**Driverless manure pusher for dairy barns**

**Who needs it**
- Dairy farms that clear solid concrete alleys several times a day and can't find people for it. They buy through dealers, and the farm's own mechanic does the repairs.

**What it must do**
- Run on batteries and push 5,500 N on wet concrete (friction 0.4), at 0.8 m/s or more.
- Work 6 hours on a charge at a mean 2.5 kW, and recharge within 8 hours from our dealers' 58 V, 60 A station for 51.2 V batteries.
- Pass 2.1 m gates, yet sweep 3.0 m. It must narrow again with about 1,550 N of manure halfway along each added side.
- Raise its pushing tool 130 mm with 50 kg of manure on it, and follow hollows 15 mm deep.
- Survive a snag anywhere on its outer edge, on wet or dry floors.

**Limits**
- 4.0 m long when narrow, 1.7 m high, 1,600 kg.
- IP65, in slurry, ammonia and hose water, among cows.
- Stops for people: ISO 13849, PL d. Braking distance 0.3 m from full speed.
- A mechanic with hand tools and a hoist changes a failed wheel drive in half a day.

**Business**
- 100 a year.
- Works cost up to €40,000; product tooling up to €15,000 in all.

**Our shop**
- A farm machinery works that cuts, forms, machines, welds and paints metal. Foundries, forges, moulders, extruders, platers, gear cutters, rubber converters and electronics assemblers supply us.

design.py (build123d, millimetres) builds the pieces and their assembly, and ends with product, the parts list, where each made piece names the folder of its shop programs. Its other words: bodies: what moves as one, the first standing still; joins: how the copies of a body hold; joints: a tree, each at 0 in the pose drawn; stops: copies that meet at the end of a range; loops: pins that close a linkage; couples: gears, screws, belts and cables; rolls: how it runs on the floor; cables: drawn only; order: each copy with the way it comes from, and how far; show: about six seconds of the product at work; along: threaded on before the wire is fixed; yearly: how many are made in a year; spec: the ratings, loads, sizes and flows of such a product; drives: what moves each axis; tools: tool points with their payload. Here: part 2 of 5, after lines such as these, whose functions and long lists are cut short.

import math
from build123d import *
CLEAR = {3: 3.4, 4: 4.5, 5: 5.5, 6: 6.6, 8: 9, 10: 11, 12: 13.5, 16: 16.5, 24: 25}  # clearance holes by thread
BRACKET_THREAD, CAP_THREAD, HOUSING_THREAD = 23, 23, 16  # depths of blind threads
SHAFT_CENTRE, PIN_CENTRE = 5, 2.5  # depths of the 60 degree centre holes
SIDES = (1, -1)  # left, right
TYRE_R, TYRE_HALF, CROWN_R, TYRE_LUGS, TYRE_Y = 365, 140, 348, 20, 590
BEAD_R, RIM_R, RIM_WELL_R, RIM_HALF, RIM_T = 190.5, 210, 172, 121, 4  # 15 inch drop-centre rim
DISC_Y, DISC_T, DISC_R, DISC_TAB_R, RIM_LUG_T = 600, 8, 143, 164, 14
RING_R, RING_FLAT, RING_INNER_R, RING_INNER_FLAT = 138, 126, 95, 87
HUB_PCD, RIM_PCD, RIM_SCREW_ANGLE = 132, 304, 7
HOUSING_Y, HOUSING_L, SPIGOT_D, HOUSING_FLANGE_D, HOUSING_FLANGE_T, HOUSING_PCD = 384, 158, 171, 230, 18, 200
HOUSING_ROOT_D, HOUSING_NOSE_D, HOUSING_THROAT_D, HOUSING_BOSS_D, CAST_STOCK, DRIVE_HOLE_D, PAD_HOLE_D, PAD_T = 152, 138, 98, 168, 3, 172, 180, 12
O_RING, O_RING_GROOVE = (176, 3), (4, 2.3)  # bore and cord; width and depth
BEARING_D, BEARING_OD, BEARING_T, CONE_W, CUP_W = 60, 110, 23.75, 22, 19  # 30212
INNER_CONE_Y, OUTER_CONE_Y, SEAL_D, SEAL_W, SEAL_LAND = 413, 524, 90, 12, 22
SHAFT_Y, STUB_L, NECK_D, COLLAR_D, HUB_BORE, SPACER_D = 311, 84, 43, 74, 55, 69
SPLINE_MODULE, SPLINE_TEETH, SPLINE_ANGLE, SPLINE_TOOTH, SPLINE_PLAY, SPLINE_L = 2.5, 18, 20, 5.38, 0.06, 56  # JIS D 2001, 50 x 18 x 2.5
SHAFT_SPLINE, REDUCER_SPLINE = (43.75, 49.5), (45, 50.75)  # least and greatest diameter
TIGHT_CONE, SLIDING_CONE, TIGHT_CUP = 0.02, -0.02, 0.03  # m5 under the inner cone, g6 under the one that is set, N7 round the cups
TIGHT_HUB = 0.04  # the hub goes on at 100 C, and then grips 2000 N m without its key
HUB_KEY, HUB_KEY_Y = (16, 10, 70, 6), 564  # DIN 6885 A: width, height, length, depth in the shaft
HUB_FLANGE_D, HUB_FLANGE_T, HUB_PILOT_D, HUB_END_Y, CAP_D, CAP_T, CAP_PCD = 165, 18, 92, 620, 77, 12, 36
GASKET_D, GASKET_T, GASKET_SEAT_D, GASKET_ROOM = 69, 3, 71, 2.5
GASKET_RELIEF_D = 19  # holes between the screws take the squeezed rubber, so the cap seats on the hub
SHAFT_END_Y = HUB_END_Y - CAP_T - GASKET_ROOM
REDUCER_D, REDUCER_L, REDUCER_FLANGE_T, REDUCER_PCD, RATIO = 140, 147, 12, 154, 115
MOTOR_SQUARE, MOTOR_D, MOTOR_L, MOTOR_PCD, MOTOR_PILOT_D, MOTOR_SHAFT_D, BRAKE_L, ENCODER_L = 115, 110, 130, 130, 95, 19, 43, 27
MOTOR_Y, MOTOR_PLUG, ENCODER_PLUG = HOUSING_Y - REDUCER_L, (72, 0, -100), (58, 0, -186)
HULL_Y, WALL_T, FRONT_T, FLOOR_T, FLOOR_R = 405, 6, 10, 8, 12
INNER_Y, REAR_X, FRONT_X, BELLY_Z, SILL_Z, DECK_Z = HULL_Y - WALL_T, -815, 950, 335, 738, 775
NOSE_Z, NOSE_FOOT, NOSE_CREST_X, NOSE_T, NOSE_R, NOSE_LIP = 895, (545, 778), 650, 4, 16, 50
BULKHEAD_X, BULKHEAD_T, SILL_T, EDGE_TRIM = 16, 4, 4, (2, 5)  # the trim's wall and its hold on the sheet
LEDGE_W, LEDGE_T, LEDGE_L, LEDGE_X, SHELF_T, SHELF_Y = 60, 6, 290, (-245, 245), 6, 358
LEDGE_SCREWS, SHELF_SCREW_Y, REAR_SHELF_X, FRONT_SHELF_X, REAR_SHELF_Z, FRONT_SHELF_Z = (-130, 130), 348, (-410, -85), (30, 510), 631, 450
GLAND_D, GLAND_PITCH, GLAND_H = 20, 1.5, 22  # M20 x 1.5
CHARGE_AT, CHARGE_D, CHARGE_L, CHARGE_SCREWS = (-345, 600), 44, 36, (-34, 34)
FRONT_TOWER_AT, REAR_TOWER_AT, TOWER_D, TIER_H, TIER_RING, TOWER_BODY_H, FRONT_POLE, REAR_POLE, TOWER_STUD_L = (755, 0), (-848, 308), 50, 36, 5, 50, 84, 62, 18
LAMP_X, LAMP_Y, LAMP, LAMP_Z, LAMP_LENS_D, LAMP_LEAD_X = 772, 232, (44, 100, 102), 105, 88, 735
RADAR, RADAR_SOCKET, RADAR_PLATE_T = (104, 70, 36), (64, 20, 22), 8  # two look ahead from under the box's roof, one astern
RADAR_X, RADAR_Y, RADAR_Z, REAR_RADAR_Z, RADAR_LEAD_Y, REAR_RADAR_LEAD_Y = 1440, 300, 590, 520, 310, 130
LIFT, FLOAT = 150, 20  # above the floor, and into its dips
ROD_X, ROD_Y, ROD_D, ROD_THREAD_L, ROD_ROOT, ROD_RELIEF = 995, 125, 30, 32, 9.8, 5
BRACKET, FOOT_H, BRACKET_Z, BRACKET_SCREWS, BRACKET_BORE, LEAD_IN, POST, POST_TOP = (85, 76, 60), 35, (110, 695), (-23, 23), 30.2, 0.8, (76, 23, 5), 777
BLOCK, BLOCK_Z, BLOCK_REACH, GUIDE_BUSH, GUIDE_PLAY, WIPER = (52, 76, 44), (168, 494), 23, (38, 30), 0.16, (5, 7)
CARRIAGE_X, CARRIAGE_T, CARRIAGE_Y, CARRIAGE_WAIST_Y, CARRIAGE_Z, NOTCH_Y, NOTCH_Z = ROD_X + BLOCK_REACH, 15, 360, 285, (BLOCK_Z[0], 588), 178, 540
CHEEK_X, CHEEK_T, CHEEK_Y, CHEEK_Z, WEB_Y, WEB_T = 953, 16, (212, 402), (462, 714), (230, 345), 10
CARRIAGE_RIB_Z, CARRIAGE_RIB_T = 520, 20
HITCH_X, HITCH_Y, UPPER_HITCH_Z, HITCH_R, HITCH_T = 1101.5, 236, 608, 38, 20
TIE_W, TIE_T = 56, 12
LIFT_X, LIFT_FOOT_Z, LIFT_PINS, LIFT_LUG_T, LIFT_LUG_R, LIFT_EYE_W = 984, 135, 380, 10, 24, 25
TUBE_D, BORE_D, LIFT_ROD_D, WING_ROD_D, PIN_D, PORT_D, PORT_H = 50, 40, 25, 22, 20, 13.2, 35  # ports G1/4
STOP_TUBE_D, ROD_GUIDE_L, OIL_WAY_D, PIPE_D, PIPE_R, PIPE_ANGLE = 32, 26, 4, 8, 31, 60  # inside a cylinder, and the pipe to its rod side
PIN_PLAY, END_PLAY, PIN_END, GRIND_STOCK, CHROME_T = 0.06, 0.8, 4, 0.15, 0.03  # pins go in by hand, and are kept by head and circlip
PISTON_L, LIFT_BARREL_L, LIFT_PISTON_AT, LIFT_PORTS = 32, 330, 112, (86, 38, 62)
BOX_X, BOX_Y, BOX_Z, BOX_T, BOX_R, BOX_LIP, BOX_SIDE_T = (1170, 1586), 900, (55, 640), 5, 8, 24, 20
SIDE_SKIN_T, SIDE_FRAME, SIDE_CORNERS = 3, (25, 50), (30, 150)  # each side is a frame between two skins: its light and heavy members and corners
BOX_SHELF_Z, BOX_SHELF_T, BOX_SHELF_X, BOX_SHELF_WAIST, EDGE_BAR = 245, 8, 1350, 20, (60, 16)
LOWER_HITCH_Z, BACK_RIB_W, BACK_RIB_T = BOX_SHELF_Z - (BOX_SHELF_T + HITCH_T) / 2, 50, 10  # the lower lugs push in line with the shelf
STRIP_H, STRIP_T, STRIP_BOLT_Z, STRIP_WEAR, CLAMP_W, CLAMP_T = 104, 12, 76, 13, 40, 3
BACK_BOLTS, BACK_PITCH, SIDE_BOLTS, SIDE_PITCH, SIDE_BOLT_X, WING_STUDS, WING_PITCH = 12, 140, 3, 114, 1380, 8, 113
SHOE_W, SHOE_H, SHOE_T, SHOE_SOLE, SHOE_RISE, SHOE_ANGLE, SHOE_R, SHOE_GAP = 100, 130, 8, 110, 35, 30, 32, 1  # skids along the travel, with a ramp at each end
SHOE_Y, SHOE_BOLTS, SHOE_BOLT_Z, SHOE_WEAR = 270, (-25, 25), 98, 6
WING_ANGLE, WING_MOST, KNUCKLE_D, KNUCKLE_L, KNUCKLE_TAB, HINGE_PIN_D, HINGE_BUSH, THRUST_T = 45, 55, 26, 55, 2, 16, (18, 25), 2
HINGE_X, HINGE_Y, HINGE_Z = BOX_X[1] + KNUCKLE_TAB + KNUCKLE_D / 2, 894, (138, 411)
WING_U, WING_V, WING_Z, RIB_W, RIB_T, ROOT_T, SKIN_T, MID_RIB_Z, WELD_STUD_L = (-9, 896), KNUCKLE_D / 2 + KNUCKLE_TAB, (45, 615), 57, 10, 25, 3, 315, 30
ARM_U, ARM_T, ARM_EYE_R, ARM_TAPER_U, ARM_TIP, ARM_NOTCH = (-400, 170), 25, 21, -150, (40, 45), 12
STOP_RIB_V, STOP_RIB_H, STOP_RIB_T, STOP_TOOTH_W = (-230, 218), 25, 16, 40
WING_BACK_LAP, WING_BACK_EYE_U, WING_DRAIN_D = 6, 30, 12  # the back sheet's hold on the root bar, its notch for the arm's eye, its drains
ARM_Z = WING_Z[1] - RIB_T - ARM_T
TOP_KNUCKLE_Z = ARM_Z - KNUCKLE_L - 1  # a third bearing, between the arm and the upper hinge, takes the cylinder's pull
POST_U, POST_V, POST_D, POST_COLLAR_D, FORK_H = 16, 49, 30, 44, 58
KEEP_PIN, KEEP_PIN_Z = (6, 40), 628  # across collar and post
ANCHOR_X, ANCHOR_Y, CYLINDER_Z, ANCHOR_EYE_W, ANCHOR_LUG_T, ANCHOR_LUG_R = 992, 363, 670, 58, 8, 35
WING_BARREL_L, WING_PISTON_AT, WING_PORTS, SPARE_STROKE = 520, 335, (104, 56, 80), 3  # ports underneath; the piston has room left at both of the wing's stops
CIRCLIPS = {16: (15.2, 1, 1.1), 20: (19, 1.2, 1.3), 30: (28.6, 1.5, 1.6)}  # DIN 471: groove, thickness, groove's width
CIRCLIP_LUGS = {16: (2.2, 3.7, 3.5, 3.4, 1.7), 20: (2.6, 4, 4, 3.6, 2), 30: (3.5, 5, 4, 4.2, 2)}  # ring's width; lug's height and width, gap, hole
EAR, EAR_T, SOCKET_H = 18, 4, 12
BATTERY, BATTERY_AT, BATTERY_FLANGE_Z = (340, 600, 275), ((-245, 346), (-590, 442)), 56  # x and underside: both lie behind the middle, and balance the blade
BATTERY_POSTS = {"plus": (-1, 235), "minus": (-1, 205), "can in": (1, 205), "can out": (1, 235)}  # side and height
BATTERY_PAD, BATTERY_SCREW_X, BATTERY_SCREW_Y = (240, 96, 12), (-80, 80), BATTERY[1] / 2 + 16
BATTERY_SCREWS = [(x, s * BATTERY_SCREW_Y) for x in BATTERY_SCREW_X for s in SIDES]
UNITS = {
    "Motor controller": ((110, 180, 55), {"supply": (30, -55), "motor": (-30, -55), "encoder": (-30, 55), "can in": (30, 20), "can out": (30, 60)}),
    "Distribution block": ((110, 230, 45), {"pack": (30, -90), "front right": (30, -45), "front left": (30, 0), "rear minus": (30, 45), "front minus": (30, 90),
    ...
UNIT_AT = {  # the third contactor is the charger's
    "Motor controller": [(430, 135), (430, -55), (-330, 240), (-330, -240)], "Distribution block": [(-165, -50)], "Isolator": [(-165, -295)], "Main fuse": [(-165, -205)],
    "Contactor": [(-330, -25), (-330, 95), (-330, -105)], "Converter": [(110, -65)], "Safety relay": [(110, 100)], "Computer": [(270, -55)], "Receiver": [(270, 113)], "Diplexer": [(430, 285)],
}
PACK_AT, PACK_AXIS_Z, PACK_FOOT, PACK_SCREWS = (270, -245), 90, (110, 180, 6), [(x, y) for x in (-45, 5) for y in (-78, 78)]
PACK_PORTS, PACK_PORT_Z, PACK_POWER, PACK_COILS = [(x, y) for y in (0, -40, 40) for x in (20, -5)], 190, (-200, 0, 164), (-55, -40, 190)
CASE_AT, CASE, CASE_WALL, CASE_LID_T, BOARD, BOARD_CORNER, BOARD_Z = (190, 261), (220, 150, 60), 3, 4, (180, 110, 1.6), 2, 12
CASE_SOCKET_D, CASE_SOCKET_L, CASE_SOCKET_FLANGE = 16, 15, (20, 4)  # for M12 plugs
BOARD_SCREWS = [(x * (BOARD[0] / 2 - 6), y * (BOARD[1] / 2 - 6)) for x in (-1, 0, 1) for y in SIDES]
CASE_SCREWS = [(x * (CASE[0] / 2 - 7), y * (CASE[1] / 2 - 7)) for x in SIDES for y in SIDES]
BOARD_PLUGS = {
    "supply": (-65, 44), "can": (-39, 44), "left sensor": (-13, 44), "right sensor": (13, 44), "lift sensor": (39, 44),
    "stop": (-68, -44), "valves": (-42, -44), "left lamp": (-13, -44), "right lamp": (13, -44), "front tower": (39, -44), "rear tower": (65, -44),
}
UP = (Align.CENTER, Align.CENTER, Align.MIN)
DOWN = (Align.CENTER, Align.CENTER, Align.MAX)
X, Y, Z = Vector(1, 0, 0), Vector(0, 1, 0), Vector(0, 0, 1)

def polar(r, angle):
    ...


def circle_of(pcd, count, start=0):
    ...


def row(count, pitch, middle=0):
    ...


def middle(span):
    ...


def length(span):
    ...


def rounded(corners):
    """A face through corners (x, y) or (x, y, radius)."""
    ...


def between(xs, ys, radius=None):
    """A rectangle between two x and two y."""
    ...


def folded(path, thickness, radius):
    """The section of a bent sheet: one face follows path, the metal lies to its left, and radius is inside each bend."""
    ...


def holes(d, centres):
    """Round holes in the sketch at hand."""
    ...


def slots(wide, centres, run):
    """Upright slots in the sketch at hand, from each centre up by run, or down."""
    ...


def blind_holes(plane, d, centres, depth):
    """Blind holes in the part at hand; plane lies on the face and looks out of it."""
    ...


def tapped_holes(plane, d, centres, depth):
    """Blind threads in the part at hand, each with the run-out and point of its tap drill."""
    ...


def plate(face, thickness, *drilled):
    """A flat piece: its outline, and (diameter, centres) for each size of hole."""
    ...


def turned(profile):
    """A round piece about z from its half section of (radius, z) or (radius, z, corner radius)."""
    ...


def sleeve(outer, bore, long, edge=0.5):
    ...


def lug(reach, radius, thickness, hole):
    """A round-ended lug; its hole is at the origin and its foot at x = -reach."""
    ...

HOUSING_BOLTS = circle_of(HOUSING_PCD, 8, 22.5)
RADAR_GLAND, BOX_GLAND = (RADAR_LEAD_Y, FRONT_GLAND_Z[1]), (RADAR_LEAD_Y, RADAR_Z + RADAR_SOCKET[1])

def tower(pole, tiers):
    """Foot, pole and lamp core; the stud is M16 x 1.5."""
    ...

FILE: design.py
def make_front_tower():
    return tower(FRONT_POLE, 4)


def make_rear_tower():
    return tower(REAR_POLE, 3)


def make_tier():
    return sleeve(TOWER_D, TOWER_D - 6, TIER_H, 0)


def make_lamp_foot():
    with BuildPart() as foot:
        with BuildSketch(Plane.XZ):
            add(rounded([(-24, 0), (58, 0), (20, 40), (-24, 40, 18)]))
        extrude(amount=22, both=True)
        Cylinder(19, LAMP_Z - LAMP[2] / 2, align=UP)
        Cylinder(5, 16, align=DOWN)
    return foot.part


def make_lamp_housing():
    deep, wide, high = LAMP
    with BuildPart() as housing:
        with BuildSketch(Plane.YZ.offset(-deep / 2)):
            RectangleRounded(wide, high, 12)
        extrude(amount=deep)
        fillet(housing.faces().sort_by(Axis.X)[0].edges(), 8)
        blind_holes(Plane.YZ.offset(deep / 2), LAMP_LENS_D, [(0, 0)], 5)
    return housing.part


def make_lamp_optic():
    """Six LED lenses on one carrier."""
    with BuildPart() as optic:
        for k in range(5):
            with Locations(Rot(0, 0, 270 + 72 * k)):
                Box(27, 3, 1, align=(Align.MIN, Align.CENTER, Align.MIN))
        with Locations((0, 0), *circle_of(54, 5, 270)):
            Cone(10, 6, 6, align=UP)
    return optic.part


def make_stop_body():
    with BuildPart() as body:
        Cylinder(14.5, 8, align=UP)
        Cylinder(11, 20, align=DOWN)
        with Locations((0, 0, -20)):
            Box(15, 15, 28, align=DOWN)
    return body.part


def make_stop_head():
    return turned([(0, 8), (9, 8), (9, 15), (24, 15, 3), (24, 26, 5), (12, 31, 20), (0, 31)])


def make_grommet():
    return turned([(3, -NOSE_T - 3), (4.6, -NOSE_T - 3), (5.8, -NOSE_T), (5, -NOSE_T), (5, 0), (7, 0), (7, 2, 1), (3, 2)])


# ---------------------------------------------------------------- wheels and drives: z is the axle, outward

HUB_SCREWS, CAP_SCREWS = circle_of(HUB_PCD, 8), circle_of(CAP_PCD, 3, 60)
RIM_SCREWS = [p for s in SIDES for p in circle_of(RIM_PCD, 4, 45 + s * RIM_SCREW_ANGLE)]
REDUCER_SCREWS, MOTOR_SCREWS = circle_of(REDUCER_PCD, 8, 22.5), circle_of(MOTOR_PCD, 4, 45)
INNER_CUP_Y, OUTER_CUP_Y = INNER_CONE_Y + BEARING_T, OUTER_CONE_Y - BEARING_T
UNDER = Plane.XY.rotated((180, 0, 0))


def make_tyre():
    def both(half):
        return half + [(c[0], -c[1], *c[2:]) for c in half[::-1]]

    outside = [(BEAD_R, RIM_HALF - 20), (BEAD_R, RIM_HALF, 4), (RIM_R + 0.5, RIM_HALF), (RIM_R + 1, RIM_HALF + 10), (255, TYRE_HALF, 60), (343, TYRE_HALF - 8, 22), (CROWN_R, 30, 100)]
    inside = [(250, TYRE_HALF - 14), (298, TYRE_HALF - 24), (CROWN_R - 20, 50)]
    stations = [(-12, 8, TYRE_R, 328), (45, 0.5, TYRE_R, 328), (90, -4, TYRE_R - 3, 324), (TYRE_HALF - 2, -7.5, TYRE_R - 6, 304)]  # along one curved lug: across, degrees round, top and root radius
    with BuildPart() as left:
        for z, angle, top, root in stations:
            with BuildSketch(Plane.XY.offset(z).rotated((0, 0, angle))):
                Polygon((root, -19), (top, -12), (top, 12), (root, 19), align=None)
        loft(ruled=True)
    right = left.part.mirror(Plane.XY).rotate(Axis.Z, 180 / TYRE_LUGS)
    with BuildPart() as tyre:
        add(turned(both(outside) + both(inside)[::-1]))
        with PolarLocations(0, TYRE_LUGS, 1):
            add([left.part, right])
    return tyre.part


def make_rim():
    half = [(RIM_R, RIM_HALF + 12), (RIM_R, RIM_HALF), (BEAD_R, RIM_HALF), (BEAD_R, 62), (RIM_WELL_R, 42)]
    with BuildPart() as rim:
        with BuildSketch(Plane.XZ):
            add(folded([(r, -z) for r, z in half] + half[::-1], RIM_T, 2))
        revolve(axis=Axis.Z)
        with BuildSketch(Plane.XY.offset(DISC_Y - TYRE_Y)):  # four lugs for the disc
            with PolarLocations(RIM_WELL_R - 18, 4, 45):
                Rectangle(36, 66)
            Circle(RIM_WELL_R - 1, mode=Mode.INTERSECT)
            holes(10, RIM_SCREWS)
        extrude(amount=-RIM_LUG_T)
    return rim.part


def make_wheel_disc():
    with BuildPart() as disc:
        with BuildSketch():
            Circle(DISC_R)
            with PolarLocations(0, 4, 45):
                add(rounded([(120, -62), (DISC_TAB_R, -28, 12), (DISC_TAB_R, 28, 12), (120, 62)]))
            holes(HUB_PILOT_D + 0.4, [(0, 0)])
            holes(CLEAR[10], HUB_SCREWS + RIM_SCREWS)
        extrude(amount=DISC_T)
    return disc.part


def octagon(radius, flat):
    with BuildSketch() as face:
        Circle(radius)
        Rectangle(2 * flat, 2 * flat, rotation=45, mode=Mode.INTERSECT)
    return face.sketch


def make_disc_ring():
    with BuildPart() as ring:
        with BuildSketch():
            add(octagon(RING_R, RING_FLAT))
            add(octagon(RING_INNER_R, RING_INNER_FLAT), mode=Mode.SUBTRACT)
        extrude(amount=DISC_T)
    return ring.part


def make_hub_housing():
    wall, seat, throat = HULL_Y - HOUSING_Y, (BEARING_OD - TIGHT_CUP) / 2, HOUSING_THROAT_D / 2
    back, inner, outer = wall + HOUSING_FLANGE_T, INNER_CUP_Y - HOUSING_Y, OUTER_CUP_Y - HOUSING_Y
    with BuildPart() as housing:
        add(turned([(seat + 1, 0), (SPIGOT_D / 2 - 1, 0), (SPIGOT_D / 2, 1), (SPIGOT_D / 2, wall), (HOUSING_FLANGE_D / 2, wall), (HOUSING_FLANGE_D / 2, back),
                    (HOUSING_BOSS_D / 2, back), (HOUSING_BOSS_D / 2, back + CAST_STOCK), (HOUSING_ROOT_D / 2, back + CAST_STOCK, 6), (HOUSING_NOSE_D / 2, HOUSING_L),
                    (seat + 1, HOUSING_L), (seat, HOUSING_L - 2), (seat, outer), (throat, outer), (throat, inner), (seat, inner), (seat, 1)]))
        blind_holes(Plane.XY.offset(back), CLEAR[12], HOUSING_BOLTS, HOUSING_FLANGE_T)
        tapped_holes(UNDER, 8, REDUCER_SCREWS, HOUSING_THREAD)
        with BuildSketch(Plane.XY.offset(wall)):
            Circle((sum(O_RING) + O_RING_GROOVE[0]) / 2)
            Circle((sum(O_RING) - O_RING_GROOVE[0]) / 2, mode=Mode.SUBTRACT)
        extrude(amount=O_RING_GROOVE[1], mode=Mode.SUBTRACT)
    return housing.part


def make_housing_ring():
    with BuildPart() as ring:
        Torus(sum(O_RING) / 2, O_RING[1] / 2)
    return ring.part


def key_seat(key, d, z):
    """The plane of a keyway's floor on the +x side of a shaft."""
    return Plane((d / 2 - key[3], 0, z), Z, X)


SHAFT_SEATS = [  # diameter, from, to
    (BEARING_D + TIGHT_CONE, INNER_CONE_Y - SHAFT_Y, INNER_CUP_Y + 2 - SHAFT_Y), (BEARING_D + SLIDING_CONE, INNER_CUP_Y + 2 - SHAFT_Y, OUTER_CONE_Y - 1 - SHAFT_Y),
    (HUB_BORE + TIGHT_HUB, OUTER_CONE_Y - 1 - SHAFT_Y, SHAFT_END_Y - SHAFT_Y)]


def spline_face(root_d, thick):
    """Involute teeth, so thick on their pitch circle."""
    def involute(r):
        angle = math.acos(pitch_r * math.cos(math.radians(SPLINE_ANGLE)) / r)
        return math.tan(angle) - angle

    pitch_r, tip_r = SPLINE_MODULE * SPLINE_TEETH / 2, REDUCER_SPLINE[1] / 2
    flank = [(r, math.degrees(thick / (2 * pitch_r) + involute(pitch_r) - involute(r))) for r in (root_d / 2 - 0.1, (root_d / 2 + tip_r) / 2, tip_r)]
    with BuildSketch() as tooth:
        with BuildLine():
            left, right = [ThreePointArc(*[polar(r, s * angle) for r, angle in flank]) for s in SIDES]
            add([left, right])
            ThreePointArc(left @ 1, (tip_r, 0), right @ 1)
            Line(left @ 0, right @ 0)
        make_face()
    with BuildSketch() as face:
        Circle(root_d / 2)
        with PolarLocations(0, SPLINE_TEETH, 180 / SPLINE_TEETH):
            add(tooth.sketch)
    return face.sketch


def axle_blank(stock=0, stub_d=SHAFT_SPLINE[1]):
    """The shaft as turned, with stock on its seats for grinding, and a neck for the hob to run out in."""
    stub, (tight, seat, tip) = stub_d / 2, (d / 2 + stock for d, _, _ in SHAFT_SEATS)
    (_, shoulder, rise), (_, step, end), edge = SHAFT_SEATS[0], SHAFT_SEATS[2], 1 + stock
    return turned([(0, 0), (stub - 2, 0), (stub, 2), (stub, SPLINE_L), (NECK_D / 2, SPLINE_L), (NECK_D / 2, STUB_L), (COLLAR_D / 2, STUB_L), (COLLAR_D / 2, shoulder), (tight, shoulder, 1), (tight, rise),
                   (seat, rise + 1), (seat, step - edge), (seat - edge, step), (tip, step, 0.8), (tip, end - edge), (tip - edge, end), (SHAFT_CENTRE / math.sqrt(3), end), (0, end - SHAFT_CENTRE)])


def make_axle_shaft():
    with BuildPart() as shaft:
        add(axle_blank())
        with BuildSketch():
            Circle(COLLAR_D / 2)
            add(spline_face(SHAFT_SPLINE[0], SPLINE_TOOTH - SPLINE_PLAY), mode=Mode.SUBTRACT)
        extrude(amount=SPLINE_L, mode=Mode.SUBTRACT)
        with BuildSketch(key_seat(HUB_KEY, HUB_BORE, HUB_KEY_Y - SHAFT_Y)):
            SlotOverall(HUB_KEY[2], HUB_KEY[0])
        extrude(amount=HUB_KEY[1], mode=Mode.SUBTRACT)
        tapped_holes(Plane.XY.offset(SHAFT_END_Y - SHAFT_Y), 10, CAP_SCREWS, CAP_THREAD)
    return shaft.part


def parallel_key(key):
    with BuildPart() as piece:
        with BuildSketch():
            SlotOverall(key[2], key[0])
        extrude(amount=key[1])
    return piece.part


def keyway_top(key, d):
    return d / 2 - key[3] + key[1] + 0.3


def hub_blank(stock=0):
    """The hub as turned, with stock in its bore and on the seal's land for grinding."""
    bore, nose, flange, pilot, recess = HUB_BORE / 2 - stock, SEAL_D / 2, HUB_FLANGE_D / 2, HUB_PILOT_D / 2, CAP_D / 2 + 0.5
    face, end, floor = DISC_Y - OUTER_CONE_Y, HUB_END_Y - OUTER_CONE_Y, SHAFT_END_Y - OUTER_CONE_Y
    return turned([(bore + stock + 1, 0), (nose - 1.5, 0), (nose + stock, 4 + stock * 4 / 1.5), (nose + stock, SEAL_LAND), (nose + 2, SEAL_LAND), (nose + 2, face - HUB_FLANGE_T, 5), (flange - 1, face - HUB_FLANGE_T),
                   (flange, face - HUB_FLANGE_T + 1), (flange, face), (pilot, face), (pilot, end - 1), (pilot - 1, end), (recess, end), (recess, end - CAP_T), (GASKET_SEAT_D / 2, end - CAP_T),
                   (GASKET_SEAT_D / 2, floor), (bore, floor), (bore, 1 + stock)])


def make_wheel_hub():
    face, end = DISC_Y - OUTER_CONE_Y, HUB_END_Y - OUTER_CONE_Y
    with BuildPart() as hub:
        add(hub_blank())
        with BuildSketch():
            add(between((0, keyway_top(HUB_KEY, HUB_BORE)), (-HUB_KEY[0] / 2, HUB_KEY[0] / 2)))
        extrude(amount=end, mode=Mode.SUBTRACT)
        blind_holes(Plane.XY.offset(face), 10, HUB_SCREWS, HUB_FLANGE_T)
    return hub.part


def make_hub_cap():
    with BuildPart() as cap:
        with BuildSketch():
            Circle(CAP_D / 2)
            holes(CLEAR[10], CAP_SCREWS)
        extrude(amount=CAP_T)
    return cap.part


def make_cap_gasket():
    """Seals the hub's bore, its keyway and the cap's screws"""
    with BuildPart() as gasket:
        with BuildSketch():
            Circle(GASKET_D / 2)
            holes(CLEAR[10], CAP_SCREWS)
            holes(GASKET_RELIEF_D, circle_of(CAP_PCD, len(CAP_SCREWS)))
        extrude(amount=GASKET_T)
    return gasket.part


SPACER_Y, SPACER_BORE = (INNER_CONE_Y + CONE_W, OUTER_CONE_Y - CONE_W), BEARING_D + 0.3


def make_bearing_spacer(stock=0):
    """The cap clamps hub, cones and this spacer against the shaft's collar. It is ground to suit its housing and bearings, for 0 to 0.05 of preload"""
    (inner, outer), long = (SPACER_BORE / 2, SPACER_D / 2), length(SPACER_Y) + stock
    return turned([(inner + 0.5, 0), (outer, 0), (outer, long), (inner, long), (inner, 0.5)])


RACEWAY = (45.4, 50.5)  # the cup's inside radius at its back and its mouth


def make_bearing_cup():
    return turned([(RACEWAY[0], 0), (BEARING_OD / 2, 0, 1.5), (BEARING_OD / 2, CUP_W), (RACEWAY[1], CUP_W)])


def make_bearing_cone():
    """Inner ring with its set of rollers."""
    def race(z):
        return RACEWAY[0] + length(RACEWAY) * z / CUP_W - 0.04

    low = BEARING_T - CONE_W
    return turned([(BEARING_D / 2, low), (35, low), (35, 4), (race(3), 3), (race(17.5), 17.5), (42, 20), (42, BEARING_T), (BEARING_D / 2, BEARING_T, 2)])


def make_hub_seal():
    """Two dirt lips, packed with grease, stand before the sprung lip."""
    r, out = SEAL_D / 2, BEARING_OD / 2
    lips = [(r, 8.6), (r + 2.5, 5.4), (r, 3), (r + 2.5, 3.4), (r, 0.4), (r + 2.5, 0.8)]
    return turned([(r + 2.5, 0), (out - 0.7, 0), (out, 1.2), (out, SEAL_W - 1.2), (out - 0.7, SEAL_W), (out - 2.6, SEAL_W), (out - 2.6, 3.4), (r + 3.6, 3.4), (r + 4, 11.4), (r + 2.7, 11.4), *lips])


def make_reducer_case():
    with BuildPart() as case:
        Cylinder(BEARING_OD / 2 - 0.05, 5, align=UP)
        with BuildSketch():
            Circle(SPIGOT_D / 2 - 0.75)
            holes(CLEAR[8], REDUCER_SCREWS)
        extrude(amount=-REDUCER_FLANGE_T)
        Cylinder(REDUCER_D / 2, 122, align=DOWN)
        with BuildSketch(Plane.XY.offset(-122)):
            RectangleRounded(MOTOR_SQUARE, MOTOR_SQUARE, 10)
        extrude(amount=122 - REDUCER_L)
        add(turned([(0, 5), (40.05, 5), (40.05, -10), (60, -10), (60, -116), (20.05, -116), (20.05, 4 - REDUCER_L), (MOTOR_PILOT_D / 2 + 0.02, 4 - REDUCER_L), (MOTOR_PILOT_D / 2 + 0.02, -REDUCER_L), (0, -REDUCER_L)]), mode=Mode.SUBTRACT)
        blind_holes(UNDER.offset(REDUCER_L), 8, MOTOR_SCREWS, 18)
    return case.part


def make_reducer_output():
    """The last planet carrier, with its splined hollow shaft."""
    bore, mouth = REDUCER_SPLINE[0] / 2, REDUCER_SPLINE[1] / 2 + 1
    with BuildPart() as carrier:
        add(turned([(mouth, 4), (40, 4), (40, -10.1), (58, -10.1), (58, -85), (0, -85), (0, 0), (bore - 1, 0)]))
        extrude(spline_face(2 * bore, SPLINE_TOOTH), amount=77, both=True, mode=Mode.SUBTRACT)
    return carrier.part


def make_reducer_input():
    """The first sun, with its keyed socket for the motor's shaft."""
    with BuildPart() as sun:
        add(turned([(0, -85.1), (30, -85.1), (30, -115.9), (20, -115.9), (20, 5 - REDUCER_L), (MOTOR_SHAFT_D / 2, 5 - REDUCER_L), (MOTOR_SHAFT_D / 2, 42 - REDUCER_L), (0, 42 - REDUCER_L)]))
        with BuildSketch(Plane.XY.offset(5 - REDUCER_L)):
            add(between((0, 12.3), (-3, 3)))
        extrude(amount=37, mode=Mode.SUBTRACT)
    return sun.part


def plug_boss(at, d):
    with Locations(Location((0, 0, at[2]), (0, 90, 0))):
        Cylinder(d / 2, at[0], align=UP)


def make_motor_stator():
    with BuildPart() as stator:
        Cylinder(MOTOR_PILOT_D / 2, 3, align=UP)
        with BuildSketch():
            RectangleRounded(MOTOR_SQUARE, MOTOR_SQUARE, 10)
            holes(CLEAR[8], MOTOR_SCREWS)
        extrude(amount=-REDUCER_FLANGE_T)
        Cylinder(MOTOR_D / 2, MOTOR_L, align=DOWN)
        plug_boss(MOTOR_PLUG, 26)
        add(turned([(0, 3), (10.05, 3), (10.05, -18), (30.6, -18), (30.6, -116), (7.05, -116), (7.05, -MOTOR_L), (0, -MOTOR_L)]), mode=Mode.SUBTRACT)
    return stator.part


def make_motor_rotor():
    r, disc, end = MOTOR_SHAFT_D / 2 - 0.01, -MOTOR_L - 6, -MOTOR_L - BRAKE_L - 16
    with BuildPart() as rotor:  # shaft, magnets and brake disc
        add(turned([(0, 40), (r - 0.5, 40), (r, 39.5), (r, 4), (10, 4), (10, -18.1), (30, -18.1), (30, -115.9), (7, -115.9), (7, disc), (39, disc), (39, disc - 7), (7, disc - 7), (7, end), (0, end)]))
        with BuildSketch(Plane((6, 0, 23), Z, X)):
            SlotOverall(28, 6)
        extrude(amount=6)
    return rotor.part


def make_motor_brake():
    return turned([(7.2, 0), (51.5, 0), (51.5, -BRAKE_L, 3), (7.2, -BRAKE_L), (7.2, -13.2), (41, -13.2), (41, -5.8), (7.2, -5.8)])


def make_motor_encoder():
    with BuildPart() as encoder:
        Cylinder(40, ENCODER_L, align=DOWN)
        plug_boss((ENCODER_PLUG[0], 0, ENCODER_PLUG[2] + MOTOR_L + BRAKE_L), 20)
        Cylinder(7.2, 18, align=DOWN, mode=Mode.SUBTRACT)
    return encoder.part


# ---------------------------------------------------------------- lift

CARRIAGE_FRONT_X, CHEEK_FRONT_X = CARRIAGE_X + CARRIAGE_T, CHEEK_X + CHEEK_T
ROD_SPAN = BRACKET_Z[1] + BRACKET[2] - BRACKET_Z[0]


def rod_holder(high):
    with BuildPart() as holder:
        Box(*BRACKET[:2], high, align=(Align.MIN, Align.CENTER, Align.MIN))
        blind_holes(Plane.XY.offset(high), BRACKET_BORE, [(ROD_X - FRONT_X, 0)], high)
        chamfer(holder.edges().filter_by(GeomType.CIRCLE).sort_by(Axis.Z)[-1], LEAD_IN)
        tapped_holes(Plane((0, 0, high / 2), Y, -X), 12, [(y, 0) for y in BRACKET_SCREWS], BRACKET_THREAD)
    return holder.part


def make_guide_bracket():
    return rod_holder(BRACKET[2])


def make_guide_foot():
    """Low, so that the guide blocks stand far apart"""
    return rod_holder(FOOT_H)


def make_guide_post():
    """A channel along z with its back on the axis."""
    wide, deep, wall = POST
    with BuildPart() as post:
        with BuildSketch():
            add(between((-wide / 2, wide / 2), (0, deep)))
            add(between((wall - wide / 2, wide / 2 - wall), (wall, deep)), mode=Mode.SUBTRACT)
        extrude(amount=POST_TOP - BRACKET_Z[0])
    return post.part


def make_guide_rod():
    """Its nut bears on the shoulder at z = 0, and a circlip keeps the other end: it floats in its holders and lines up with the bushes"""
    (groove, _, wide), r, grip = CIRCLIPS[ROD_D], ROD_D / 2, ROD_SPAN + END_PLAY
    tip = -grip - wide - PIN_END
    return turned([(0, ROD_THREAD_L), (10, ROD_THREAD_L), (12, ROD_THREAD_L - 2), (12, ROD_RELIEF), (ROD_ROOT, ROD_RELIEF), (ROD_ROOT, 0), (r, 0),
                   (r, -grip), (groove / 2, -grip), (groove / 2, -grip - wide), (r, -grip - wide), (r, tip + 2), (r - 1, tip), (0, tip)])


def make_guide_block():
    """Welded to the carriage, and then bored in line with its fellow"""
    deep, wide, high = BLOCK
    with BuildPart() as block:
        add(plate(between((BLOCK_REACH - deep, BLOCK_REACH), (-wide / 2, wide / 2)), high, (GUIDE_BUSH[0], [(0, 0)])))
        chamfer(block.edges().filter_by(GeomType.CIRCLE).sort_by(Axis.Z)[-1], LEAD_IN)
    return block.part


def make_guide_bush():
    return sleeve(GUIDE_BUSH[0], ROD_D + GUIDE_PLAY, GUIDE_BUSH[1])


def make_rod_wiper():
    (seat, high), r, out = WIPER, ROD_D / 2, GUIDE_BUSH[0] / 2
    return turned([(r + 1, 0), (out - 0.5, 0), (out, 0.8), (out, seat), (r + 2, seat), (r + 0.8, high), (r, high), (r, high - 1), (r + 1, seat - 1)])


def make_carriage_plate():
    half = [(CARRIAGE_WAIST_Y, CARRIAGE_Z[0], 10), (CARRIAGE_WAIST_Y, CHEEK_Z[0], 20), (CARRIAGE_Y, CHEEK_Z[0], 5), (CARRIAGE_Y, CARRIAGE_Z[1]), (NOTCH_Y, CARRIAGE_Z[1], 5), (NOTCH_Y, NOTCH_Z, 10)]
    return plate(rounded(half + [(-c[0], *c[1:]) for c in half[::-1]]), CARRIAGE_T)


def make_cheek():
    return plate(between(CHEEK_Y, CHEEK_Z, 5), CHEEK_T)


def make_cheek_web():
    return plate(between((CHEEK_FRONT_X, CARRIAGE_X), (CHEEK_Z[0] + 10, CARRIAGE_Z[1])), WEB_T)


def make_carriage_rib():
    """Under the carriage's notch, it leads a wing cylinder's moment from the inner web into the upper guide block"""
    return plate(between((CHEEK_FRONT_X, CARRIAGE_X), (ROD_Y + BLOCK[1] / 2, WEB_Y[0] - WEB_T / 2)), CARRIAGE_RIB_T)


def make_anchor_lug():
    return lug(ANCHOR_X - CHEEK_FRONT_X, ANCHOR_LUG_R, ANCHOR_LUG_T, PIN_D)


def make_hitch_lug():
    return lug(HITCH_X - CARRIAGE_FRONT_X, HITCH_R, HITCH_T, CLEAR[24])


def make_hitch_plate():
    """Lies on the carriage and its webs, and leads a wing cylinder's pull from the cheek to the hitch bolt."""
    y, (a, b) = HITCH_Y, polar(HITCH_R, 45)
    with BuildPart() as piece:
        with BuildSketch():
            add(rounded([(CHEEK_FRONT_X, y - HITCH_R, 5), (HITCH_X, y - HITCH_R), (HITCH_X + a, y + b), (CARRIAGE_FRONT_X, CARRIAGE_Y, 10), (CHEEK_FRONT_X, CHEEK_Y[1] - 10)]))
            with Locations((HITCH_X, y)):
                Circle(HITCH_R)
            holes(CLEAR[24], [(HITCH_X, y)])
        extrude(amount=HITCH_T)
    return piece.part


def make_tie_bar():
    """A tie between the upper hitch bolts: the wing cylinders pull these apart"""
    y = HITCH_Y
    return plate(between((-TIE_W / 2, TIE_W / 2), (-y - HITCH_R, y + HITCH_R), 20), TIE_T, (CLEAR[24], [(0, s * y) for s in SIDES]))


def pin(d, grip, head_d, head_h, dome, stock=0, grooved=True):
    """A headed pin with a circlip groove; the head bears at z = 0. stock is left on the shank for grinding."""
    (groove, _, wide), r = CIRCLIPS[d], (d - PIN_PLAY) / 2 + stock
    tip, seat = (-grip - wide - PIN_END, [(r, -grip - wide), (groove / 2, -grip - wide), (groove / 2, -grip), (r, -grip)]) if grooved else (-grip, [])
    top = [(head_d / 2, 2), (head_d / 4, head_h, dome)] if dome else [(head_d / 2, head_h - 0.5), (head_d / 2 - 0.5, head_h)]
    return turned([(0, tip + PIN_CENTRE), (PIN_CENTRE / math.sqrt(3), tip), (r - 1 - stock, tip), (r, tip + 1 + stock), *seat, (r, 0), (head_d / 2, 0), *top, (0, head_h)])


LIFT_GRIP, ANCHOR_GRIP = LIFT_EYE_W + 1 + 2 * LIFT_LUG_T, ANCHOR_EYE_W + 2 + 2 * ANCHOR_LUG_T
HINGE_GRIPS, POST_HEAD_Z = (2 * KNUCKLE_L + THRUST_T, ARM_Z + ARM_T - HINGE_Z[1]), CYLINDER_Z + FORK_H / 2 + 0.5


def make_lift_pin():
    return pin(PIN_D, LIFT_GRIP + END_PLAY, 28, 4, 0)


def make_anchor_pin():
    return pin(PIN_D, ANCHOR_GRIP + END_PLAY, 44, 10, 16)


def post_blank(stock=0):
    return pin(POST_D, POST_HEAD_Z - ARM_Z - 1, 46, 8, 16, stock, grooved=False)


def keep_pin_hole(z):
    """Along y, in the part at hand."""
    blind_holes(Plane.XZ.offset(POST_COLLAR_D), KEEP_PIN[0], [(0, z)], 2 * POST_COLLAR_D)


def make_post_pin():
    with BuildPart() as post:
        add(post_blank())
        keep_pin_hole(KEEP_PIN_Z - POST_HEAD_Z)
    return post.part


def make_lower_hinge_pin(stock=0):
    return pin(HINGE_PIN_D, HINGE_GRIPS[0] + END_PLAY, 22, 4, 0, stock - CHROME_T)


def make_upper_hinge_pin(stock=0):
    return pin(HINGE_PIN_D, HINGE_GRIPS[1] + END_PLAY, 22, 4, 0, stock - CHROME_T)

def circlip(d):
    (groove, thick, _), (ring, high, wide, gap, hole) = CIRCLIPS[d], CIRCLIP_LUGS[d]
    inner, aside, hanging = groove / 2, (gap + wide) / 2, (Align.CENTER, Align.MAX)
    with BuildPart() as clip:
        with BuildSketch() as face:
            with Locations((0, 0.2 * ring)):
                Circle(inner + 0.8 * ring)
            with Locations(*[(s * aside, -0.6 * inner) for s in SIDES]):
                Rectangle(wide, inner + high, align=hanging)
            Circle(inner + high, mode=Mode.INTERSECT)
            Circle(inner, mode=Mode.SUBTRACT)
            Rectangle(gap, inner + 2 * high, align=hanging, mode=Mode.SUBTRACT)
            fillet(face.vertices(), 0.15 * ring)
            holes(hole, [(s * aside, -math.sqrt((inner + high - hole) ** 2 - aside**2)) for s in SIDES])
        extrude(amount=thick)
    return clip.part


# ---------------------------------------------------------------- cylinders: along x from the rear pin, which lies along z


def barrel(long, eye_d, eye_w, rod_d, ports, turn, piston):
    """The first port opens behind the piston, the second through an outside pipe ahead of it; the sensor lies in the base.
    turn: of the ports about x, from -z. piston: how far it goes each way before it meets the stop tubes."""
    (cap, feed, _), guide = ports, long - ROD_GUIDE_L
    port_side, pipe_side, pipe_ends = UNDER.rotated((turn, 0, 0)), UNDER.rotated((turn + PIPE_ANGLE, 0, 0)), [(feed, 0), (guide - 6, 0)]
    pipe, run = Plane(pipe_side.from_local_coords((feed, 0, PIPE_R)), Y, -X), guide - 6 - feed
    with BuildPart() as piece:
        with BuildSketch(Plane.YZ.offset(26)):
            Circle(TUBE_D / 2)
        extrude(amount=long - 26)
        chamfer(piece.edges().filter_by(GeomType.CIRCLE), 1)
        Cylinder(eye_d / 2, eye_w)
        Box(28, 0.8 * eye_d, min(eye_w, 30), align=(Align.MIN, Align.CENTER, Align.CENTER))
        for side, centres, r, high in ((port_side, [(x, 0) for x in ports], PORT_D / 2 + 4, PORT_H), (pipe_side, pipe_ends, PIPE_D / 2 + 3, PIPE_R + 6)):
            with BuildSketch(side):
                with Locations(*centres):
                    Circle(r)
            extrude(amount=high)
        with BuildSketch(pipe):
            Circle(PIPE_D / 2)
        extrude(amount=-run)
        Cylinder(PIN_D / 2 + 0.05, eye_w, mode=Mode.SUBTRACT)
        blind_holes(Plane.YZ.offset(piston[1] + PISTON_L), BORE_D, [(0, 0)], length(piston) + PISTON_L)
        blind_holes(Plane.YZ.offset(guide), STOP_TUBE_D, [(0, 0)], guide - cap + OIL_WAY_D)
        blind_holes(Plane.YZ.offset(long), rod_d + 0.1, [(0, 0)], ROD_GUIDE_L)
        blind_holes(port_side.offset(PORT_H), PORT_D, [(x, 0) for x in ports], 10)
        blind_holes(port_side.offset(PORT_H), OIL_WAY_D + 1, [(cap, 0), (feed, 0)], PORT_H + OIL_WAY_D)
        blind_holes(pipe_side.offset(PIPE_R + 3), OIL_WAY_D, pipe_ends, PIPE_R + 3)
        blind_holes(pipe, OIL_WAY_D + 1, [(0, 0)], run)
    return piece.part


def piston_rod(d, piston_at, end):
    with BuildPart() as piece:
        with BuildSketch(Plane.YZ.offset(piston_at)):
            Circle(BORE_D / 2 - 0.05)
        extrude(amount=PISTON_L)
        with BuildSketch(Plane.YZ.offset(piston_at)):
            Circle(d / 2)
        extrude(amount=end - piston_at)
    return piece.part


def make_lift_barrel():
    return barrel(LIFT_BARREL_L, 40, LIFT_EYE_W, LIFT_ROD_D, LIFT_PORTS, 90, (LIFT_PISTON_AT - FLOAT, LIFT_PISTON_AT + LIFT))


def make_lift_rod():
    with BuildPart() as rod:
        add(piston_rod(LIFT_ROD_D, LIFT_PISTON_AT, LIFT_PINS - 12))
        with Locations((LIFT_PINS, 0, 0)):
            Cylinder(20, LIFT_EYE_W)
            Cylinder(PIN_D / 2 + 0.05, LIFT_EYE_W, mode=Mode.SUBTRACT)
    return rod.part


def wing_point(s, u, v, z, angle=WING_ANGLE):
    along, across = polar(1, angle), polar(1, angle - 90)
    return Vector(HINGE_X + u * along[0] + v * across[0], s * (HINGE_Y + u * along[1] + v * across[1]), z)


WING_CLOSED, WING_PINS, WING_OPEN = ((wing_point(1, POST_U, POST_V, 0, a) - Vector(ANCHOR_X, ANCHOR_Y, 0)).length for a in (0, WING_ANGLE, WING_MOST))
WING_STROKE, FORK_L = (WING_CLOSED - SPARE_STROKE, WING_OPEN + SPARE_STROKE), 42


def make_wing_barrel():
    return barrel(WING_BARREL_L, 42, ANCHOR_EYE_W, WING_ROD_D, WING_PORTS, 0, [WING_PISTON_AT + span - WING_PINS for span in WING_STROKE])


def make_wing_rod():
    return piston_rod(WING_ROD_D, WING_PISTON_AT, WING_PINS - FORK_L)


def make_rod_fork():
    with BuildPart() as fork:
        with BuildSketch(Plane.XY.offset(FORK_H / 2 - 8), Plane.XY.offset(-FORK_H / 2)):
            Circle(27)
            add(between((-FORK_L, 0), (-20, 20)))
        extrude(amount=8)
        Cylinder(19, FORK_H)
        with Locations((5 - FORK_L, 0, 0)):
            Box(10, 40, FORK_H)
        Cylinder(POST_D / 2 + 0.05, FORK_H, mode=Mode.SUBTRACT)
    return fork.part


# ---------------------------------------------------------------- box blade

BOX_INNER_X, BOX_INNER_Y = BOX_X[0] + BOX_T, BOX_Y - BOX_SIDE_T
BACK_STRIP_X = BOX_INNER_X + EDGE_BAR[1]
BACK_HOLES, SIDE_HOLES = row(BACK_BOLTS, BACK_PITCH), row(SIDE_BOLTS, SIDE_PITCH, SIDE_BOLT_X)
SHOE_HOLES = [(s * SHOE_Y + y, SHOE_BOLT_Z) for s in SIDES for y in SHOE_BOLTS]


def make_box_shell():
    (back, front), (low, top) = BOX_X, BOX_Z
    with BuildPart() as shell:
        with BuildSketch(Plane.XZ):
            add(folded([(front, top - BOX_LIP), (front, top), (back, top), (back, low)], BOX_T, BOX_R))
        extrude(amount=BOX_INNER_Y, both=True)
        blind_holes(Plane.YZ.offset(BOX_INNER_X), CLEAR[10], SHOE_HOLES, BOX_T)
        blind_holes(Plane.YZ.offset(BOX_INNER_X), GLAND_D, [BOX_GLAND], BOX_T)
    return shell.part


SIDE_FRAME_T = BOX_SIDE_T - 2 * SIDE_SKIN_T


def side_face():
    """Drawn in x and z, with a notch for the eye of the wing's arm"""
    (back, front), (low, top), notch, (under, over) = BOX_X, BOX_Z, BOX_X[1] - ARM_NOTCH, (ARM_Z - 1, ARM_Z + ARM_T + 2)
    return rounded([(back, low), (front, low), (front, under), (notch, under), (notch, over), (front, over), (front, top), (back, top)])


def make_side_frame():
    """With a tab for each knuckle, and a heavy corner where the folded wing's arm bears."""
    (back, front), (low, top), (light, heavy), (small, large) = BOX_X, BOX_Z, SIDE_FRAME, SIDE_CORNERS
    with BuildPart() as frame:
        with BuildSketch():
            add(side_face())
            add(rounded([(back + light, low + heavy, small), (front - heavy, low + heavy, small), (front - heavy, top - light, small), (back + light, top - light, large)]), mode=Mode.SUBTRACT)
            for z in (*HINGE_Z, TOP_KNUCKLE_Z):
                add(between((front, front + KNUCKLE_TAB), (z, z + KNUCKLE_L)))
            holes(10, [(x, STRIP_BOLT_Z) for x in SIDE_HOLES])
        extrude(amount=SIDE_FRAME_T)
    return frame.part


def make_outer_side_skin():
    return plate(side_face(), SIDE_SKIN_T)


def make_inner_side_skin():
    return plate(side_face(), SIDE_SKIN_T, (CLEAR[10], [(x, STRIP_BOLT_Z) for x in SIDE_HOLES]))


def make_stop_rib():
    """Spans the roof from fold to fold; the wing's arm swings under it and meets its tooth. Drawn in v and z of the open wing"""
    (back, front), roof, face = STOP_RIB_V, BOX_Z[1] - BOX_T, ARM_TIP[1]
    web = roof - STOP_RIB_H
    return plate(rounded([(back, roof), (back, web, 5), (face, web, 4), (face, ARM_Z), (face + STOP_TOOTH_W, ARM_Z, 5), (front, web, 5), (front, roof)]), STOP_RIB_T)


def make_radar_plate():
    half, low, roof = RADAR[0] / 2 + EAR, RADAR_Z - RADAR[1] / 2, BOX_Z[1] - BOX_T
    return plate(rounded([(-half, roof), (-half, low, 5), (half, low, 5), (half, roof)]), RADAR_PLATE_T, (6, [(y, RADAR_Z) for y, _ in ear_holes(RADAR)]))


def make_box_shelf():
    y = BOX_INNER_Y
    return plate(rounded([(BOX_INNER_X, -y), (BOX_SHELF_X, -y), (BOX_INNER_X + BOX_SHELF_WAIST, 0, 200), (BOX_SHELF_X, y), (BOX_INNER_X, y)]), BOX_SHELF_T)


def make_back_rib():
    """Behind the box from one lower lug to the other: it carries the box's bending past the shelf's waist"""
    y = HITCH_Y - HITCH_R
    return plate(between((BOX_X[0] - BACK_RIB_W, BOX_X[0]), (-y, y)), BACK_RIB_T)


def make_edge_bar():
    return plate(between((-BOX_INNER_Y, BOX_INNER_Y), (BOX_Z[0], BOX_Z[0] + EDGE_BAR[0])), EDGE_BAR[1], (10, [(y, STRIP_BOLT_Z) for y in BACK_HOLES] + SHOE_HOLES))


def make_wear_shoe():
    """Drawn from the box's back; its slots let it down as it wears."""
    run, ramp = SHOE_RISE / math.tan(math.radians(SHOE_ANGLE)), SHOE_GAP + SHOE_RISE
    with BuildPart() as shoe:
        with BuildSketch(Plane.XZ):
            add(folded([(-2 * run - SHOE_SOLE, ramp), (-run - SHOE_SOLE, SHOE_GAP), (-run, SHOE_GAP), (0, ramp), (0, SHOE_H)], SHOE_T, SHOE_R))
        extrude(amount=SHOE_W / 2, both=True)
        with BuildSketch(Plane.YZ):
            with Locations(*[(y, SHOE_BOLT_Z + SHOE_WEAR / 2) for y in SHOE_BOLTS]):
                SlotCenterToCenter(SHOE_WEAR, CLEAR[10], rotation=90)
        extrude(amount=-SHOE_T, mode=Mode.SUBTRACT)
    return shoe.part


def strip(span, bolts):
    """A rubber edge; its slots let it down as it wears."""
    with BuildPart() as rubber:
        with BuildSketch():
            add(between(span, (0, STRIP_H)))
            slots(CLEAR[10] + 1, [(x, STRIP_BOLT_Z) for x in bolts], STRIP_WEAR)
        extrude(amount=STRIP_T)
    return rubber.part


def clamp_bar(span, bolts):
    return plate(between(span, (STRIP_BOLT_Z - CLAMP_W / 2, STRIP_BOLT_Z + CLAMP_W / 2), 2), CLAMP_T, (CLEAR[10], [(x, STRIP_BOLT_Z) for x in bolts]))


def make_back_strip():
    return strip((STRIP_T - BOX_INNER_Y, BOX_INNER_Y - STRIP_T), BACK_HOLES)


def make_back_clamp():
    y = BOX_INNER_Y - STRIP_T - CLAMP_T - 1
    return clamp_bar((-y, y), BACK_HOLES)


def make_side_strip():
    return strip((BACK_STRIP_X, BOX_X[1]), SIDE_HOLES)


def make_side_clamp():
    return clamp_bar((BACK_STRIP_X + STRIP_T + 1, BOX_X[1]), SIDE_HOLES)


# ---------------------------------------------------------------- wings: drawn in u, v and z

RIB_V, SKIN_V, ROOT_U = (WING_V, WING_V + RIB_W), WING_V + RIB_W + SKIN_T, WING_U[0] + ROOT_T
POCKET_L, UPRIGHT_Z = (WING_U[1] - ROOT_U - 2 * RIB_T) / 2, (WING_Z[0] + RIB_T, WING_Z[1] - RIB_T)
MID_U, WING_HOLES = ROOT_U + POCKET_L + RIB_T / 2, row(WING_STUDS, WING_PITCH, middle(WING_U))
WING_KNUCKLE_Z = [z + KNUCKLE_L + THRUST_T for z in HINGE_Z]


def make_wing_skin():
    return plate(between(WING_U, WING_Z, 2), SKIN_T)


def make_wing_back():
    """Closes the wing into a box. It is notched for the hinge's tabs and the arm's eye, and drains each pocket"""
    edge = RIB_T / 2
    drains = [(MID_U + a, z + WING_DRAIN_D / 2 + 1) for a in (-20, 20) for z in (UPRIGHT_Z[0], MID_RIB_Z + RIB_T / 2)]
    with BuildSketch() as face:
        add(between((ROOT_U - WING_BACK_LAP, WING_U[1] - edge), (WING_Z[0] + edge, WING_Z[1] - edge)))
        for z in WING_KNUCKLE_Z:
            add(between((0, ROOT_U), (z, z + KNUCKLE_L)), mode=Mode.SUBTRACT)
        add(between((0, WING_BACK_EYE_U), (ARM_Z, WING_Z[1])), mode=Mode.SUBTRACT)
    return plate(face.sketch, SKIN_T, (WING_DRAIN_D, drains))


def make_stop_arm():
    """Lies under the top bar, and carries the post and the hinge's eye. Its tip has a face for each stop"""
    (tail, head), (outer, inner), (tip_l, tip_v), pad = ARM_U, RIB_V, ARM_TIP, HINGE_Y - BOX_INNER_Y
    with BuildPart() as arm:
        with BuildSketch() as face:
            add(rounded([(tail, pad, 3), (tail + tip_l, pad), (tail + tip_l + 10, outer), (POST_U + POST_D, outer), (head, inner - RIB_T), (head, inner), (ARM_TAPER_U, inner), (tail + tip_l, tip_v), (tail, tip_v, 3)]))
            Circle(ARM_EYE_R)
            fillet([v for v in face.vertices() if abs(v.Y - outer) < 0.01 and abs(v.X) < ARM_EYE_R], 8)
            holes(HINGE_PIN_D, [(0, 0)])
            holes(POST_D, [(POST_U, POST_V)])
        extrude(amount=ARM_T)
    return arm.part


def make_wing_top_bar():
    return plate(between(WING_U, RIB_V), RIB_T, (POST_D, [(POST_U, POST_V)]))


def make_wing_bottom_bar():
    return plate(between(WING_U, RIB_V), RIB_T)


def make_wing_root_bar():
    with BuildPart() as bar:
        with BuildSketch():
            add(between(RIB_V, (UPRIGHT_Z[0], ARM_Z)))
            for z in WING_KNUCKLE_Z:
                add(between((WING_V - KNUCKLE_TAB, WING_V), (z, z + KNUCKLE_L)))
        extrude(amount=ROOT_T)
    return bar.part


def make_wing_upright():
    return plate(between(RIB_V, UPRIGHT_Z), RIB_T)


def make_wing_rib():
    return plate(between((0, POCKET_L), RIB_V), RIB_T)


def collar_blank(stock=0):
    (inner, outer), high = (POST_D / 2, POST_COLLAR_D / 2), CYLINDER_Z - FORK_H / 2 - 0.5 - WING_Z[1]
    low = [(inner - stock, 1 + stock), (inner + 1, 0), (outer - 1, 0), (outer, 1)]
    return turned(low + [(r, high - z) for r, z in low[::-1]])


def make_post_collar():
    """Welded on the top bar: with it and the arm, the post has a seat of twice its diameter."""
    with BuildPart() as collar:
        add(collar_blank())
        keep_pin_hole(KEEP_PIN_Z - WING_Z[1])
    return collar.part


def make_keep_pin():
    d, long = KEEP_PIN
    return sleeve(d, d - 2.4, long, 0.3)


def make_box_knuckle():
    return sleeve(KNUCKLE_D, HINGE_BUSH[0], KNUCKLE_L)


def make_top_knuckle():
    return make_box_knuckle()


def make_wing_knuckle():
    return sleeve(KNUCKLE_D, HINGE_PIN_D, KNUCKLE_L)


def make_hinge_bush():
    return sleeve(HINGE_BUSH[0], HINGE_PIN_D + 0.02, HINGE_BUSH[1], 0.3)


def make_thrust_washer():
    return sleeve(KNUCKLE_D, HINGE_PIN_D + 0.3, THRUST_T, 0)


def make_wing_strip():
    return strip(WING_U, WING_HOLES)


def make_wing_clamp():
    return clamp_bar(WING_U, WING_HOLES)


# ---------------------------------------------------------------- shelves, electrics and hydraulics


def ear_holes(size):
    long, wide, _ = size
    return [(x * (long + EAR) / 2, y) for x in SIDES for y in ((12 - wide / 2, wide / 2 - 12) if wide > 100 else (0,))]


UNIT_SCREWS = [(x + a, y + b) for name, places in UNIT_AT.items() for x, y in places for a, b in ear_holes(UNITS[name][0])] + [(CASE_AT[0] + a, CASE_AT[1] + b) for a, b in ear_holes(CASE)]
PACK_BOLTS = [(PACK_AT[0] - a, PACK_AT[1] - b) for a, b in PACK_SCREWS]
SHELF_SCREWS = [(x + a, s * SHELF_SCREW_Y) for x in LEDGE_X for a in LEDGE_SCREWS for s in SIDES]


def shelf_z(x):
    return FRONT_SHELF_Z if x > BULKHEAD_X else REAR_SHELF_Z


def shelf(span):
    """It lifts straight out through the open deck."""
    def on_it(points):
        return [p for p in points if span[0] < p[0] < span[1]]

    return plate(between(span, (-SHELF_Y, SHELF_Y), 8), SHELF_T, (6, on_it(UNIT_SCREWS + PACK_BOLTS)), (CLEAR[6], on_it(SHELF_SCREWS)))


def make_rear_shelf():
    return shelf(REAR_SHELF_X)


def make_front_shelf():
    return shelf(FRONT_SHELF_X)


def eared_case(size):
    """A sealed case on a foot with screw holes, in the part at hand."""
    long, wide, high = size
    add(plate(between((-long / 2 - EAR, long / 2 + EAR), (-wide / 2, wide / 2), 4), EAR_T, (CLEAR[6], ear_holes(size))))
    add(plate(between((-long / 2, long / 2), (-wide / 2, wide / 2), 6), high))


def unit(name):
    size, sockets = UNITS[name]
    with BuildPart() as case:
        eared_case(size)
        with Locations(*[(x, y, size[2]) for x, y in sockets.values()]):  # keyed sockets
            Cylinder(11, SOCKET_H, align=UP)
        blind_holes(Plane.XY.offset(size[2] + SOCKET_H), 17, sockets.values(), 6)
        if name == "Isolator":  # its handle
            with Locations((-18, 18, size[2])):
                Cylinder(13, 8, align=UP)
                Box(26, 8, 26, align=UP)
    return case.part


def make_radar():
    reach, y, z = RADAR_SOCKET
    with BuildPart() as radar:
        eared_case(RADAR)
        with BuildSketch(Plane.YZ):  # an M12 socket at each end
            with Locations((y, z)):
                Circle(6)
        extrude(amount=reach, both=True)
    return radar.part


def make_battery():
    long, wide, high = BATTERY
    with BuildPart() as pack:
        add(plate(between((-long / 2, long / 2), (-wide / 2, wide / 2), 10), high))
        with Locations((0, 0, BATTERY_FLANGE_Z)):
            add(plate(between((-BATTERY_PAD[0] / 2, BATTERY_PAD[0] / 2), (-wide / 2 - 30, wide / 2 + 30), 6), EAR_T + 2, (CLEAR[8], BATTERY_SCREWS)))
        with Locations(*[Location((0, s * wide / 2, z), (-90 * s, 0, 0)) for s, z in BATTERY_POSTS.values()]):
            Cylinder(13, SOCKET_H, align=UP)
        with Locations(*[(0, s * wide / 4, high) for s in SIDES]):  # sunk lifting handles
            Box(120, 70, 35, align=DOWN, mode=Mode.SUBTRACT)
            Box(120, 12, 10, align=DOWN)
    return pack.part


def make_power_pack():
    with BuildPart() as pack:
        with Locations((-20, 0, 0)):
            Box(*PACK_FOOT, align=UP)
            Box(110, 130, PACK_PORT_Z - 50, align=UP)  # pump and manifold
        blind_holes(Plane.XY.offset(PACK_FOOT[2]), CLEAR[6], PACK_SCREWS, PACK_FOOT[2])
        with Locations(*[(-20, y, PACK_PORT_Z - 50) for y in (-40, 0, 40)]):  # three valve sections
            Box(106, 36, 50, align=UP)
        blind_holes(Plane.XY.offset(PACK_PORT_Z), PORT_D, PACK_PORTS, 12)
        with BuildSketch(Plane.YZ.offset(-75)):  # motor
            with Locations((0, PACK_AXIS_Z)):
                Circle(62)
        extrude(amount=-160)
        with Locations(PACK_POWER):  # its supply socket
            Cylinder(14, 20, align=DOWN)
        with BuildSketch(Plane.YZ.offset(35)):  # tank
            with Locations((0, PACK_AXIS_Z)):
                RectangleRounded(160, 160, 30)
        extrude(amount=200)
        with Locations((190, 0, PACK_AXIS_Z + 80)):  # filler, with breather and dipstick
            Cylinder(18, 22, align=UP)
        with Locations((105, 0, PACK_AXIS_Z + 80)):  # the lift's accumulator, on a gallery from its valve section
            Box(75, 20, 16, align=(Align.MAX, Align.CENTER, Align.MIN))
            add(turned([(0, 0), (12, 0), (12, 22), (50, 22, 35), (50, 125, 45), (0, 125)]))
    return pack.part


def make_board_case():
    long, wide, high = CASE
    with BuildPart() as case:
        eared_case(CASE)
        with BuildSketch(Plane.XY.offset(EAR_T)):
            RectangleRounded(long - 2 * CASE_WALL, wide - 2 * CASE_WALL, 3)
            holes(13, CASE_SCREWS)
        extrude(amount=high, mode=Mode.SUBTRACT)
        with Locations(*BOARD_SCREWS):
            Cylinder(3.5, BOARD_Z, align=UP)
        blind_holes(Plane.XY.offset(BOARD_Z), 3, BOARD_SCREWS, 9)
        blind_holes(Plane.XY.offset(high), 4, CASE_SCREWS, 12)
    return case.part


def make_board_case_lid():
    """Drilled by its supplier for a socket above each of the board's plugs."""
    long, wide, _ = CASE
    return plate(between((-long / 2, long / 2), (-wide / 2, wide / 2), 6), CASE_LID_T, (CLEAR[4], CASE_SCREWS), (CASE_SOCKET_D + 0.2, list(BOARD_PLUGS.values())))


def make_case_socket():
    (flange_d, flange_t), r = CASE_SOCKET_FLANGE, CASE_SOCKET_D / 2
    return turned([(0, -CASE_SOCKET_L), (r, -CASE_SOCKET_L), (r, 0), (flange_d / 2, 0), (flange_d / 2, flange_t), (6, flange_t), (6, -5), (4.2, -5), (4.2, flange_t), (0, flange_t)])


def make_vehicle_board():
    return plate(between((-BOARD[0] / 2, BOARD[0] / 2), (-BOARD[1] / 2, BOARD[1] / 2), BOARD_CORNER), BOARD[2], (3.2, BOARD_SCREWS))


def make_charge_socket():
    with BuildPart() as socket:
        add(plate(between((-44, 44), (-30, 30), 8), 4, (CLEAR[6], [(x, 0) for x in CHARGE_SCREWS])))
        Cylinder(CHARGE_D / 2, CHARGE_L, align=DOWN)
        Cylinder(CHARGE_D / 2 + 2, 20, align=UP)  # its screw cap
    return socket.part
